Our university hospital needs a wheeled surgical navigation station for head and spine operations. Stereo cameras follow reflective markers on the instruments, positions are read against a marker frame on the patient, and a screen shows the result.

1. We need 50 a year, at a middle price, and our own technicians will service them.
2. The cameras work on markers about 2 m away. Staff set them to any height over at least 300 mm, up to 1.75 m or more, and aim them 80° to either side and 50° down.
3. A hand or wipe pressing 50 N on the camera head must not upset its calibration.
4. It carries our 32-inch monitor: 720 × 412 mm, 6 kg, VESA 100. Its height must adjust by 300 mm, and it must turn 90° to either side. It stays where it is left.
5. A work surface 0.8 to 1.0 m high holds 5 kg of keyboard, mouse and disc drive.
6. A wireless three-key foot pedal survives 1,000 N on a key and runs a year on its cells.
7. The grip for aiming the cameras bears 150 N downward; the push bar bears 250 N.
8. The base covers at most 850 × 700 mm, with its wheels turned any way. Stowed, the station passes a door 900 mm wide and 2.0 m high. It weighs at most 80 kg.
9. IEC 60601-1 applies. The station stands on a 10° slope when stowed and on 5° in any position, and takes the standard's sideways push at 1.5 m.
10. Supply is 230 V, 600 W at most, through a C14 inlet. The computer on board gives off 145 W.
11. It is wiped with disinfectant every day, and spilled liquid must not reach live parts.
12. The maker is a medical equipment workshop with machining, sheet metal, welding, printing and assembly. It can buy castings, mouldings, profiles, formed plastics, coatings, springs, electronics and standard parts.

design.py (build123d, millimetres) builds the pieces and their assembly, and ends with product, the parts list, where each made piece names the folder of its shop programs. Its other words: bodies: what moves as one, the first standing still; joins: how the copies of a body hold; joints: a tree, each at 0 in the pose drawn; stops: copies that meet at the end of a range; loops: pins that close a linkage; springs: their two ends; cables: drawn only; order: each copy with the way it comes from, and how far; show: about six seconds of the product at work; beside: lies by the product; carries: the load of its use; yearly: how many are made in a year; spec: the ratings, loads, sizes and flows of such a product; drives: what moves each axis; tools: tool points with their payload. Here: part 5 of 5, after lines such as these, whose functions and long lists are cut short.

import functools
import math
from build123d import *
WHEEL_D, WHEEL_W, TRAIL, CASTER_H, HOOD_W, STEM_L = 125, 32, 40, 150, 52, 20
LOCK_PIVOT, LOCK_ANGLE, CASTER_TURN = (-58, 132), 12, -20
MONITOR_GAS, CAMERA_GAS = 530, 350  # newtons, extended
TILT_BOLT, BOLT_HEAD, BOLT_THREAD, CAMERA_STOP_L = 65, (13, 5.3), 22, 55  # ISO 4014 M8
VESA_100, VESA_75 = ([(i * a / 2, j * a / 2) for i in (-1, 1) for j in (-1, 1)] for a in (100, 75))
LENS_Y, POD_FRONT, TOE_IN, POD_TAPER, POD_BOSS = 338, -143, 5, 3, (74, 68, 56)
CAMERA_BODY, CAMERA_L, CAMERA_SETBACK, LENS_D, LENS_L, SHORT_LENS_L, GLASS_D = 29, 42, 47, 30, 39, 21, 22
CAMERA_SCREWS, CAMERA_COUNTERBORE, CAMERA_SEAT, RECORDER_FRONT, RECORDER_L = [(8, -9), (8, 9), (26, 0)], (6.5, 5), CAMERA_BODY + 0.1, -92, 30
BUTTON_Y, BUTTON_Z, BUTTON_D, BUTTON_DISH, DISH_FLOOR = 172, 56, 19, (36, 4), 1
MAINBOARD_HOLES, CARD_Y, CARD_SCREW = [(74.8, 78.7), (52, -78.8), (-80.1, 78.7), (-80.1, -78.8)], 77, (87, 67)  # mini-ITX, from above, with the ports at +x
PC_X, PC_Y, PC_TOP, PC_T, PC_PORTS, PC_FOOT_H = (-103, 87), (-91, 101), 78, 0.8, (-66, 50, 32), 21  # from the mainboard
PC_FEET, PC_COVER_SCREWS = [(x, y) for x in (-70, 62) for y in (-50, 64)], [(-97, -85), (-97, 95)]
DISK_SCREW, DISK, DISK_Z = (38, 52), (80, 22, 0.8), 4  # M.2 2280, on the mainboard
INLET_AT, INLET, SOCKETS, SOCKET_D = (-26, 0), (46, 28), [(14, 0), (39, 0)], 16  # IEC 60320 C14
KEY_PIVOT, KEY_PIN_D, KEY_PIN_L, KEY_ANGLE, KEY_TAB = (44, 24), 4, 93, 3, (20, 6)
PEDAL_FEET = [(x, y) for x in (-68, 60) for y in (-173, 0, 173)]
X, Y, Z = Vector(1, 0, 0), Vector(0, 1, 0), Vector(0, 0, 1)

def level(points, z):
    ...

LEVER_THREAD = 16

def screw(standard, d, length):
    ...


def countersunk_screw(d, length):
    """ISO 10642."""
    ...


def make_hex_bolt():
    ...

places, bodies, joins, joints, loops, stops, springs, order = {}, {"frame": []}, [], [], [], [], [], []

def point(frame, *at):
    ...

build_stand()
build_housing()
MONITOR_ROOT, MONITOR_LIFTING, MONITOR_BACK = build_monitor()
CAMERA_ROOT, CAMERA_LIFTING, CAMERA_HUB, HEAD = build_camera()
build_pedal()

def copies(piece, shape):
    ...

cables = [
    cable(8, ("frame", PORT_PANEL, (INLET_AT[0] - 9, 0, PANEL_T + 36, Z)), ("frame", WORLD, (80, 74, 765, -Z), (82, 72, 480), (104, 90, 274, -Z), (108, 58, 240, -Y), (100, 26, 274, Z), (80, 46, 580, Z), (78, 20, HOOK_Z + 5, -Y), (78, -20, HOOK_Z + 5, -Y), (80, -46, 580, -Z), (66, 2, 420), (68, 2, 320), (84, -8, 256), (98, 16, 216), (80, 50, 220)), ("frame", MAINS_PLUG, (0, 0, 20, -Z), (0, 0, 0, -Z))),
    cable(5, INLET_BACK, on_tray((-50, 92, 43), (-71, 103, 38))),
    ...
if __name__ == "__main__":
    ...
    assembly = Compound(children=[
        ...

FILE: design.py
        *copies("Cap screw M6x70", screw("ISO4762", 6, 70)),  # Cap screw M6x70
        *copies("Cap screw M8x40", screw("ISO4762", 8, 40)),  # Cap screw M8x40
        *copies("Cap screw M8x65", screw("ISO4762", 8, 65)),  # Cap screw M8x65
        *copies("Hex bolt M8x65", make_hex_bolt()),  # Hex bolt M8x65
        *copies("Countersunk screw M4x10", countersunk_screw(4, 10)),  # Countersunk screw M4x10
        *copies("Tapping screw 2.2x6.5", screw("TAPPING", 2.2, 6.5)),  # Tapping screw 2.2x6.5
        *copies("Tapping screw 2.9x9.5", screw("TAPPING", 2.9, 9.5)),  # Tapping screw 2.9x9.5
        *copies("Tapping screw 5.5x13", screw("TAPPING", 5.5, 13)),  # Tapping screw 5.5x13
    ])

WHITE, SHELL, GREY, LIGHT = "#f1f1ee paint", "#ecebe7 plastic", "#a5a3a0 paint", "#c9c7c4 paint"
CASTER, MONITOR = "medical swivel caster 125 mm with total lock, stem M12, 100 kg", "medical monitor 32 inch, 12 V 45 W, VESA 100"
GAS_SPRING = "gas spring 8/18 with setting valve, stroke 45, {} N"


def made(folder, material, finish, **more):
    return {"folder": folder, "material": material, "finish": finish, **more}


def bought(name, finish=None, material=None, grams=None, tapped_holes=None, **more):
    return {"bought": name, **{k: v for k, v in (("finish", finish), ("material", material), ("grams", grams), ("threads", tapped_holes)) if v}, **more}


def threads(d, pitch, points, direction, length, male=False):
    return [{"male": male, "d": d, "pitch": pitch, "from": list(p), "to": list(Vector(p) + direction * length)} for p in points]


CAMERA_THREADS = threads(3, 0.5, level(CAMERA_SCREWS, -CAMERA_BODY / 2), Z, 5) + threads(25.4, 0.794, [(0, 0, 0)], X, 5)

product = {
    "name": "Surgical navigation station",
    "yearly": 50,
    "pieces": {
        "Base": made("base", "cast iron", WHITE),
        "Centre weight": made("centre_weight", "mild steel S235", "zinc steel"),
        "Front weight": made("front_weight", "mild steel S235", "zinc steel"),
        "Rear weight": made("rear_weight", "mild steel S235", "zinc steel"),
        "Column": made("column", "aluminium 6063-T6", "#b9b8b6 paint"),
        "Lower strip": made("lower_strip", "PVC", "#e2e2e4 plastic"),
        "Middle strip": made("middle_strip", "PVC", "#e2e2e4 plastic"),
        "Upper strip": made("upper_strip", "PVC", "#e2e2e4 plastic"),
        "Column cap": made("column_cap", "aluminium 6061-T6", LIGHT),
        "Cord hook": made("cord_hook", "aluminium 6061-T6", LIGHT),
        "Push holder": made("push_holder", "aluminium 6061-T6", LIGHT),
        "Push bar": made("push_bar", "aluminium 6063-T6", LIGHT),
        "Bar plug": made("bar_plug", "acetal (POM)", "#77777a plastic"),
        "Left bracket": made("left_bracket", "mild steel S235", "zinc steel"),
        "Right bracket": made("right_bracket", "mild steel S235", "zinc steel"),
        "Tray": made("tray", "aluminium 5052-H32", "aluminium"),
        "Keel block": made("keel_block", "PA12", "white plastic"),
        "Tub": made("tub", "ABS V0", SHELL),
        "Lid": made("lid", "ABS V0", SHELL),
        "Lid tab": made("lid_tab", "PA12", "white plastic"),
        "Lid ledge": made("lid_ledge", "PA12", "white plastic"),
        "Button dish": made("button_dish", "PA12", "white plastic"),
        "Column seal": made("column_seal", "rubber EPDM", "#c9c7c4 rubber"),
        "Column collar": made("column_collar", "rubber EPDM", "#ecebe7 rubber"),
        "Port panel": made("port_panel", "aluminium 5052-H32", "aluminium"),
        "Air filter": made("air_filter", "foam", "black foam"),
        "Filter grille": made("filter_grille", "PA12", "white plastic"),
        "Air duct": made("air_duct", "PA12", "white plastic"),
        "Monitor plate": made("monitor_plate", "aluminium 6061-T6", GREY),
        "Camera plate": made("camera_plate", "aluminium 6061-T6", GREY),
        "Lug": made("lug", "aluminium 6061-T6", LIGHT),
        "Spigot": made("spigot", "stainless steel 420", "stainless steel"),
        "Thrust washer": made("thrust_washer", "stainless steel 304", "stainless steel"),
        "Brake ring": made("brake_ring", "phenolic laminate", "#4a3b2c plastic"),
        "Monitor link": made("monitor_link", "aluminium 6061-T6", GREY),
        "Joint cap": made("joint_cap", "acetal (POM)", "#a9a7a4 plastic"),
        "Monitor root": made("monitor_root", "aluminium 6061-T6", GREY),
        "Camera root": made("camera_root", "aluminium 6061-T6", GREY),
        "Head hub": made("head_hub", "aluminium 6061-T6", GREY),
        "Monitor channel": made("monitor_channel", "aluminium 5052-H32", GREY),
        "Camera channel": made("camera_channel", "aluminium 5052-H32", GREY),
        "Tail cap": made("tail_cap", "PA12", "#747270 paint"),
        "Monitor arm cover": made("monitor_arm_cover", "steel DC01", GREY),
        "Camera arm cover": made("camera_arm_cover", "steel DC01", GREY),
        "Monitor link plate": made("monitor_link_plate", "structural steel S355", "zinc steel"),
        "Camera link plate": made("camera_link_plate", "structural steel S355", "zinc steel"),
        "Arm pin": made("arm_pin", "alloy steel 42CrMo4", "nickel"),
        "Anchor pin": made("anchor_pin", "alloy steel 42CrMo4", "nickel"),
        "Link pin": made("link_pin", "stainless steel 303", "stainless steel"),
        "Friction bush": made("friction_bush", "phenolic laminate", "#4a3b2c plastic"),
        "Spring spacer": made("spring_spacer", "acetal (POM)", "black plastic"),
        "Yoke": made("yoke", "aluminium 6061-T6", GREY),
        "Friction washer": made("friction_washer", "phenolic laminate", "#4a3b2c plastic"),
        "Monitor tilt block": made("monitor_tilt_block", "aluminium 6061-T6", GREY),
        "Camera tilt block": made("camera_tilt_block", "aluminium 6061-T6", GREY),
        "Balance spring": made("balance_spring", "spring steel", "blackened steel"),
        "Spring cup": made("spring_cup", "PA12", GREY),
        "Vesa plate": made("vesa_plate", "mild steel S235", "black paint"),
        "Optical beam": made("optical_beam", "aluminium 6061-T6", "black anodised aluminium"),
        "Saddle": made("saddle", "aluminium 6061-T6", "aluminium"),
        "Nose": made("nose", "PA12", WHITE),
        "Right wing": made("right_wing", "PA12", WHITE),
        "Left wing": made("left_wing", "PA12", WHITE),
        "Pod cover": made("pod_cover", "PA12", WHITE),
        "Socket plate": made("socket_plate", "aluminium 5052-H32", "aluminium"),
        "Pod face": made("pod_face", "PVC", "#24201f plastic"),
        "Pod window": bought("toughened clear glass disc 83.85 x 3", "clear", "glass", 41),
        "Lens baffle": made("lens_baffle", "foam", "black foam"),
        "Nose face": made("nose_face", "PVC", "#1b1d24 plastic"),
        "Nose window": bought("toughened clear glass disc 43.85 x 3", "clear", "glass", 11),
        "Lamp board": made("lamp_board", "FR4", "black plastic"),
        "Trigger board": made("trigger_board", "FR4", "green plastic"),
        "Handle strap": made("handle_strap", "aluminium 5052-H32", WHITE),
        "Grip": made("grip", "aluminium 6061-T6", WHITE),
        "Pedal sole": made("pedal_sole", "PA12", WHITE),
        "Pedal case": made("pedal_case", "PA12", WHITE),
        "Blue key": made("key", "PA12", "#4f9cc8 paint"),
        "Green key": made("key", "PA12", "#1fbfa0 paint"),
        "Yellow key": made("key", "PA12", "#d6c24e paint"),
        "Key pin": made("key_pin", "stainless steel 303", "stainless steel"),
        "Key spring": made("key_spring", "stainless steel 304", "stainless steel"),
        "Hatch": made("hatch", "stainless steel 304", "stainless steel"),
        "Hatch gasket": made("hatch_gasket", "foam", "black foam"),
        "Lead bung": made("lead_bung", "rubber EPDM", "black rubber"),
        "Board cover": made("board_cover", "ABS", "white plastic"),
        "Board gasket": made("board_gasket", "foam", "black foam"),
        "Radio board": made("radio_board", "FR4", "green plastic"),
        "Caster stem": bought(CASTER, "#55555a plastic", "mild steel S235", 105, threads(12, 1.75, [(0, 0, CASTER_H)], Z, STEM_L, True)),
        "Caster hood": bought(CASTER, "#e4e1de plastic", "PA6-GF30", 380),
        "Caster cap": bought(CASTER, "#3c3a38 plastic", "PA6", 5),
        "Caster rivet": bought(CASTER, "black plastic", "PA6", 1),
        "Caster wheel": bought(CASTER, "#e4e1de plastic", "PA6", 240),
        "Caster tyre": bought(CASTER, "#58585a rubber", "TPU", 130),
        "Caster lever": bought(CASTER, "#6b6b6d plastic", "PA6-GF30", 25),
        "Slot nut": bought("slot nut 8 M6 with spring ball", "zinc steel", "mild steel S235", 8, threads(6, 1, [(0, 0, 2)], -Z, 7.5)),
        "Grommet": bought("slit cable grommet 9 x 11", "black rubber", "rubber EPDM", 1),
        "Window grommet": bought("slit cable grommet 24 x 28", "black rubber", "rubber EPDM", 4),
        "Earth lug": bought("ring terminal M4", "brass", "copper", 0.3),
        "Column earth lug": bought("ring terminal M6", "brass", "copper", 0.7),
        "Lock washer M4": bought("serrated washer DIN 6798 A M4", "zinc steel", "spring steel", 0.1),
        "Lock washer M6": bought("serrated washer DIN 6798 A M6", "zinc steel", "spring steel", 0.3),
        "Transformer": bought("toroidal isolation transformer 230 V / 230 V 600 VA with thermal fuse and inrush limiter", "#2b2b2e plastic", "copper", 6200),
        "Computer supply": bought("Flex ATX medical power supply 230 V 400 W", "zinc steel", "mild steel S235", 1000),
        "Auxiliary supply": bought("enclosed medical power supply 230 V to 12 V 9.5 A 120 W", "aluminium", "aluminium 5052-H32", 200),
        "Fuse block": bought("covered fuse block 32 V, two ways, with fuses 2 A and 5 A", "black plastic", "PA6 V0", 25),
        "Disk": bought("solid-state drive M.2 2280, 1 TB", "black plastic", "FR4", 8),
        "Terminal block": bought("covered terminal block 250 V 16 A, 8 ways", "grey plastic", "PA6 V0", 50),
        "Computer case": bought("steel mini-ITX case with one low-profile slot and two rear openings for 80 mm fans", "zinc steel", "steel DC01", 680, threads(3, 0.5, level(MAINBOARD_HOLES, 0), -Z, 6) + threads(3, 0.5, level(PC_COVER_SCREWS, PC_TOP), -Z, 4)),
        "Computer cover": bought("steel cover for a mini-ITX case", "zinc steel", "steel DC01", 250),
        "Mainboard": bought("mini-ITX mainboard with processor, cooler and 16 GB of memory, 12 V 95 W", "#22402c plastic", "FR4", 1050, threads(2, 0.4, [(*DISK_SCREW, DISK_Z)], -Z, DISK_Z)),
        "Graphics card": bought("low-profile graphics card 12 V 50 W", "black plastic", "FR4", 300, threads(3, 0.5, [(PC_X[1] - PC_T, *CARD_SCREW)], -X, 6)),
        "Radio receiver": bought("USB radio receiver 2.4 GHz", "black plastic", "ABS", 2),
        "Fan": bought("fan 80 x 25, 12 V 2 W", "black plastic", "PBT-GF30", 80),
        "Case fan": bought("fan 80 x 15, 12 V 2 W", "black plastic", "PBT-GF30", 55),
        "Tub spacer": bought("spacer 12 x 4.5 x 5", "white plastic", "ABS", 1),
        "Power button": bought("push button 19 mm, 12 V", "stainless steel", "stainless steel 304", 18, threads(BUTTON_D, 1, [(0, 0, 0)], -Z, 16, True)),
        "Button nut": bought("panel nut M19x1", "stainless steel", "brass C360", 3, threads(BUTTON_D, 1, [(0, 0, 0)], Z, 3)),
        "Mains inlet": bought("snap-in inlet IEC 60320 C14 with two fuses T4A and two-pole switch, 250 V", "black plastic", "PA6 V0", 45),
        "Data socket": bought("panel socket M16 for USB or network", "black plastic", "PA6", 12, threads(SOCKET_D, 1, [(0, 0, 0)], -Z, 12, True)),
        "Power socket": bought("keyed panel socket M16, two poles, 12 V 5 A", "black plastic", "PA6", 12, threads(SOCKET_D, 1, [(0, 0, 0)], -Z, 12, True)),
        "Socket nut": bought("panel nut M16x1", "stainless steel", "brass C360", 3, threads(SOCKET_D, 1, [(0, 0, 0)], Z, 3)),
        "Insert M4": bought("INSERT M4x6"),
        "Insert M3": bought("INSERT M3x6"),
        "Cord socket": bought("cord connector IEC 60320 C13", "black plastic", "PVC", 30),
        "Mains plug": bought("mains plug CEE 7/7 250 V 16 A", "black plastic", "PVC", 50),
        "Keyboard base": bought("wireless keyboard", "#c8372d plastic", "ABS", 200),
        "Keyboard": bought("wireless keyboard", "white plastic", "ABS", 145),
        "Mouse base": bought("wireless mouse", "#c8372d plastic", "ABS", 40),
        "Mouse": bought("wireless mouse", "white plastic", "ABS", 30),
        "Optical drive": bought("external optical drive, USB 5 V", "#d9dadd plastic", "ABS", 220),
        "Bush": bought("flanged bush ISO 3547 20 x 23 x 11.5, bronze lined with PTFE", "#6b5a44 paint", "sintered bronze", 13),
        "Pin bush": bought("flanged polymer bush 8 x 10 x 5", "#4a4a48 plastic", "PA6", 0.4),
        "Tilt disc spring": bought("disc springs DIN 2093 23 x 8.2 x 0.7, two nested", "blackened steel", "spring steel", 4),
        "Camera disc spring": bought("disc spring DIN 2093 23 x 8.2 x 0.7", "blackened steel", "spring steel", 2),
        "Disc spring": bought("disc spring DIN 2093 23 x 8.2 x 0.9", "blackened steel", "spring steel", 2.5),
        "Twin disc spring": bought("disc springs DIN 2093 23 x 8.2 x 0.9, two nested", "blackened steel", "spring steel", 5),
        "Small disc spring": bought("disc springs DIN 2093 15 x 5.2 x 0.7, two nested", "#8d8d8f paint", "spring steel", 1.8),
        "Clamp lever": bought("adjustable clamping lever M8 x 20", "black plastic", "PA6-GF30", 40, threads(8, 1.25, [(0, 0, 0)], -Z, 20, True)),
        "Tilt lever": bought("adjustable clamping lever, tapped M8", "black plastic", "PA6-GF30", 30, threads(8, 1.25, [(0, 0, 0)], Z, LEVER_THREAD)),
        "Monitor spring rod": bought(GAS_SPRING.format(MONITOR_GAS), "chrome", "steel C45", 45),
        "Monitor spring tube": bought(GAS_SPRING.format(MONITOR_GAS), "black paint", "mild steel S235", 85),
        "Camera spring rod": bought(GAS_SPRING.format(CAMERA_GAS), "chrome", "steel C45", 45),
        "Camera spring tube": bought(GAS_SPRING.format(CAMERA_GAS), "black paint", "mild steel S235", 85),
        "Monitor": bought(MONITOR, "#221e1c plastic", "PC-ABS V0", 4300, threads(4, 0.7, [(0, y, z) for y, z in VESA_100], -X, 10)),
        "Monitor screen": bought(MONITOR, "#434a78 plastic", "glass", 1600),
        "Monitor trim": bought(MONITOR, "#8f7f6e paint", "aluminium 5052-H32", 100),
        "Tracking camera": bought("global-shutter infrared camera 2.3 MP, USB 3, 5 V 3 W", "black anodised aluminium", "aluminium 6061-T6", 80, CAMERA_THREADS),
        "Recording camera": bought("colour camera 2.3 MP, USB 3, 5 V 3 W", "black anodised aluminium", "aluminium 6061-T6", 80, CAMERA_THREADS),
        "Tracking lens": bought("C-mount lens 8 mm f/2 with 800 nm long-pass filter", "black anodised aluminium", "aluminium 6061-T6", 45, threads(25.4, 0.794, [(0, 0, 0)], -Z, 4, True)),
        "Recording lens": bought("C-mount lens 12 mm f/2.8", "black anodised aluminium", "aluminium 6061-T6", 25, threads(25.4, 0.794, [(0, 0, 0)], -Z, 4, True)),
        "Tracking lens glass": bought("C-mount lens 8 mm f/2 with 800 nm long-pass filter", "clear", "glass", 5),
        "Recording lens glass": bought("C-mount lens 12 mm f/2.8", "clear", "glass", 5),
        "Usb hub": bought("USB 3 hub board, 12 V 10 W, three ports", "green plastic", "FR4", 25),
        "Angled plug": bought("angled plug USB 3 Micro-B, on its lead", "black plastic", "PVC", 6),
        "Board spacer": bought("spacer 6 x 3.2 x 5", "white plastic", "PA6", 0.2),
        "Cell holder": bought("holder for two AA cells, with leads", "black plastic", "ABS", 8),
        "Cell": bought("CELL AA"),
        "Magnet": bought("MAGNET 8x3"),
        "Foot": bought("FOOT 20x3"),
        "Tilt stop pin": bought("hardened dowel pin ISO 8734 5 m6 x 50", "steel", "bearing steel 100Cr6", 7.7),
        "Camera stop pin": bought("hardened dowel pin ISO 8734 5 m6 x 55", "steel", "bearing steel 100Cr6", 8.5),
        "Dowel": bought("ISO2338 4x12"),
        "Clip": bought("DIN6799 7"),
        "Clinch nut M6": bought("CLINCH M6"),
        "Clinch nut M4": bought("CLINCH M4"),
        "Earth stud": bought("STUD M4x12"),
        "Nut M4": bought("ISO4032 M4"),
        "Lock nut M8": bought("ISO7040 M8"),
        "Washer M6": bought("ISO7089 M6"),
        "Set screw M4x4": bought("ISO4026 M4x4"),
        "Button screw M3x5": bought("ISO7380 M3x5"),
        "Button screw M3x6": bought("ISO7380 M3x6"),
        "Button screw M3x8": bought("ISO7380 M3x8"),
        "Button screw M4x10": bought("ISO7380 M4x10"),
        "Button screw M4x12": bought("ISO7380 M4x12"),
        "Button screw M4x14": bought("ISO7380 M4x14"),
        "Button screw M4x30": bought("ISO7380 M4x30"),
        "Button screw M4x35": bought("ISO7380 M4x35"),
        "Button screw M4x8": bought("ISO7380 M4x8"),
        "Button screw M5x10": bought("ISO7380 M5x10"),
        "Button screw M5x12": bought("ISO7380 M5x12"),
        "Button screw M5x14": bought("ISO7380 M5x14"),
        "Button screw M5x16": bought("ISO7380 M5x16"),
        "Button screw M6x10": bought("ISO7380 M6x10"),
        "Button screw M6x12": bought("ISO7380 M6x12"),
        "Button screw M6x16": bought("ISO7380 M6x16"),
        "Button screw M6x20": bought("ISO7380 M6x20"),
        "Button screw M6x45": bought("ISO7380 M6x45"),
        "Button screw M6x55": bought("ISO7380 M6x55"),
        "Button screw M8x16": bought("ISO7380 M8x16"),
        "Button screw M8x20": bought("ISO7380 M8x20"),
        "Cap screw M2x4": bought("ISO4762 M2x4"),
        "Cap screw M3x12": bought("ISO4762 M3x12"),
        "Cap screw M4x16": bought("ISO4762 M4x16"),
        "Cap screw M5x25": bought("ISO4762 M5x25"),
        "Cap screw M6x70": bought("ISO4762 M6x70"),
        "Cap screw M8x40": bought("ISO4762 M8x40"),
        "Cap screw M8x65": bought("ISO4762 M8x65"),
        "Hex bolt M8x65": bought("hexagon bolt ISO 4014 M8 x 65", "zinc steel", "bolt steel 23MnB4", 31, threads(8, 1.25, [(0, 0, -TILT_BOLT)], Z, BOLT_THREAD, True)),
        "Countersunk screw M4x10": bought("ISO10642 M4x10"),
        "Tapping screw 2.2x6.5": bought("TAPPING 2.2x6.5"),
        "Tapping screw 2.9x9.5": bought("TAPPING 2.9x9.5"),
        "Tapping screw 5.5x13": bought("TAPPING 5.5x13"),
    },
    "bodies": bodies, "joins": joins, "joints": joints, "stops": stops, "loops": loops, "springs": springs, "order": order,
    "beside": ["Pedal sole-1", *[f"Foot-{k + 1}" for k in range(len(PEDAL_FEET))]],
    "drives": [],  # every axis is set by hand, and held by friction and gas springs
    "cables": cables,
    "tools": [{"on": "Saddle-1", "at": point(HEAD, POD_FRONT, 0, 0), "payload_kg": 0}],
    "carries": [{"on": ["Lid-1"], "newtons": 50}],
    "spec": {
        "grams": 70600,
        "volts": 230, "watts": 600, "mates": [["Vesa plate-1", "VESA 100"]],
        "loads": [{"on": "Grip-1", "newtons": 150, "way": [0, 0, -1]}, {"on": "Push bar-1", "newtons": 250, "way": [-1, 0, 0]}, {"on": "Green key-1", "newtons": 1000, "way": [0, 0, -1]}],
    },
    "show": [
        {"move": {f"lock {k}": LOCK_ANGLE for k in (1, 2, 3, 4)}, "seconds": 0.5},
        {"move": {"monitor swing": 25, "monitor elbow": -25, "monitor lift": -45, "monitor swivel": 45, "monitor tilt": 15}, "seconds": 1.5},
        {"move": {"camera swing": 40, "camera lift": -25, "camera pan": -25, "camera tilt": -20}, "seconds": 1.5},
        {"move": {"camera swing": -30, "camera pan": 45}, "seconds": 1.2},
        {"move": {"green key": KEY_ANGLE}, "seconds": 0.3},
        {"move": {"green key": 0}, "seconds": 0.3},
        {"move": {name: 0 for name in ("camera swing", "camera lift", "camera pan", "camera tilt", "monitor swing", "monitor elbow", "monitor lift", "monitor swivel", "monitor tilt")}, "seconds": 1.5},
    ],
}
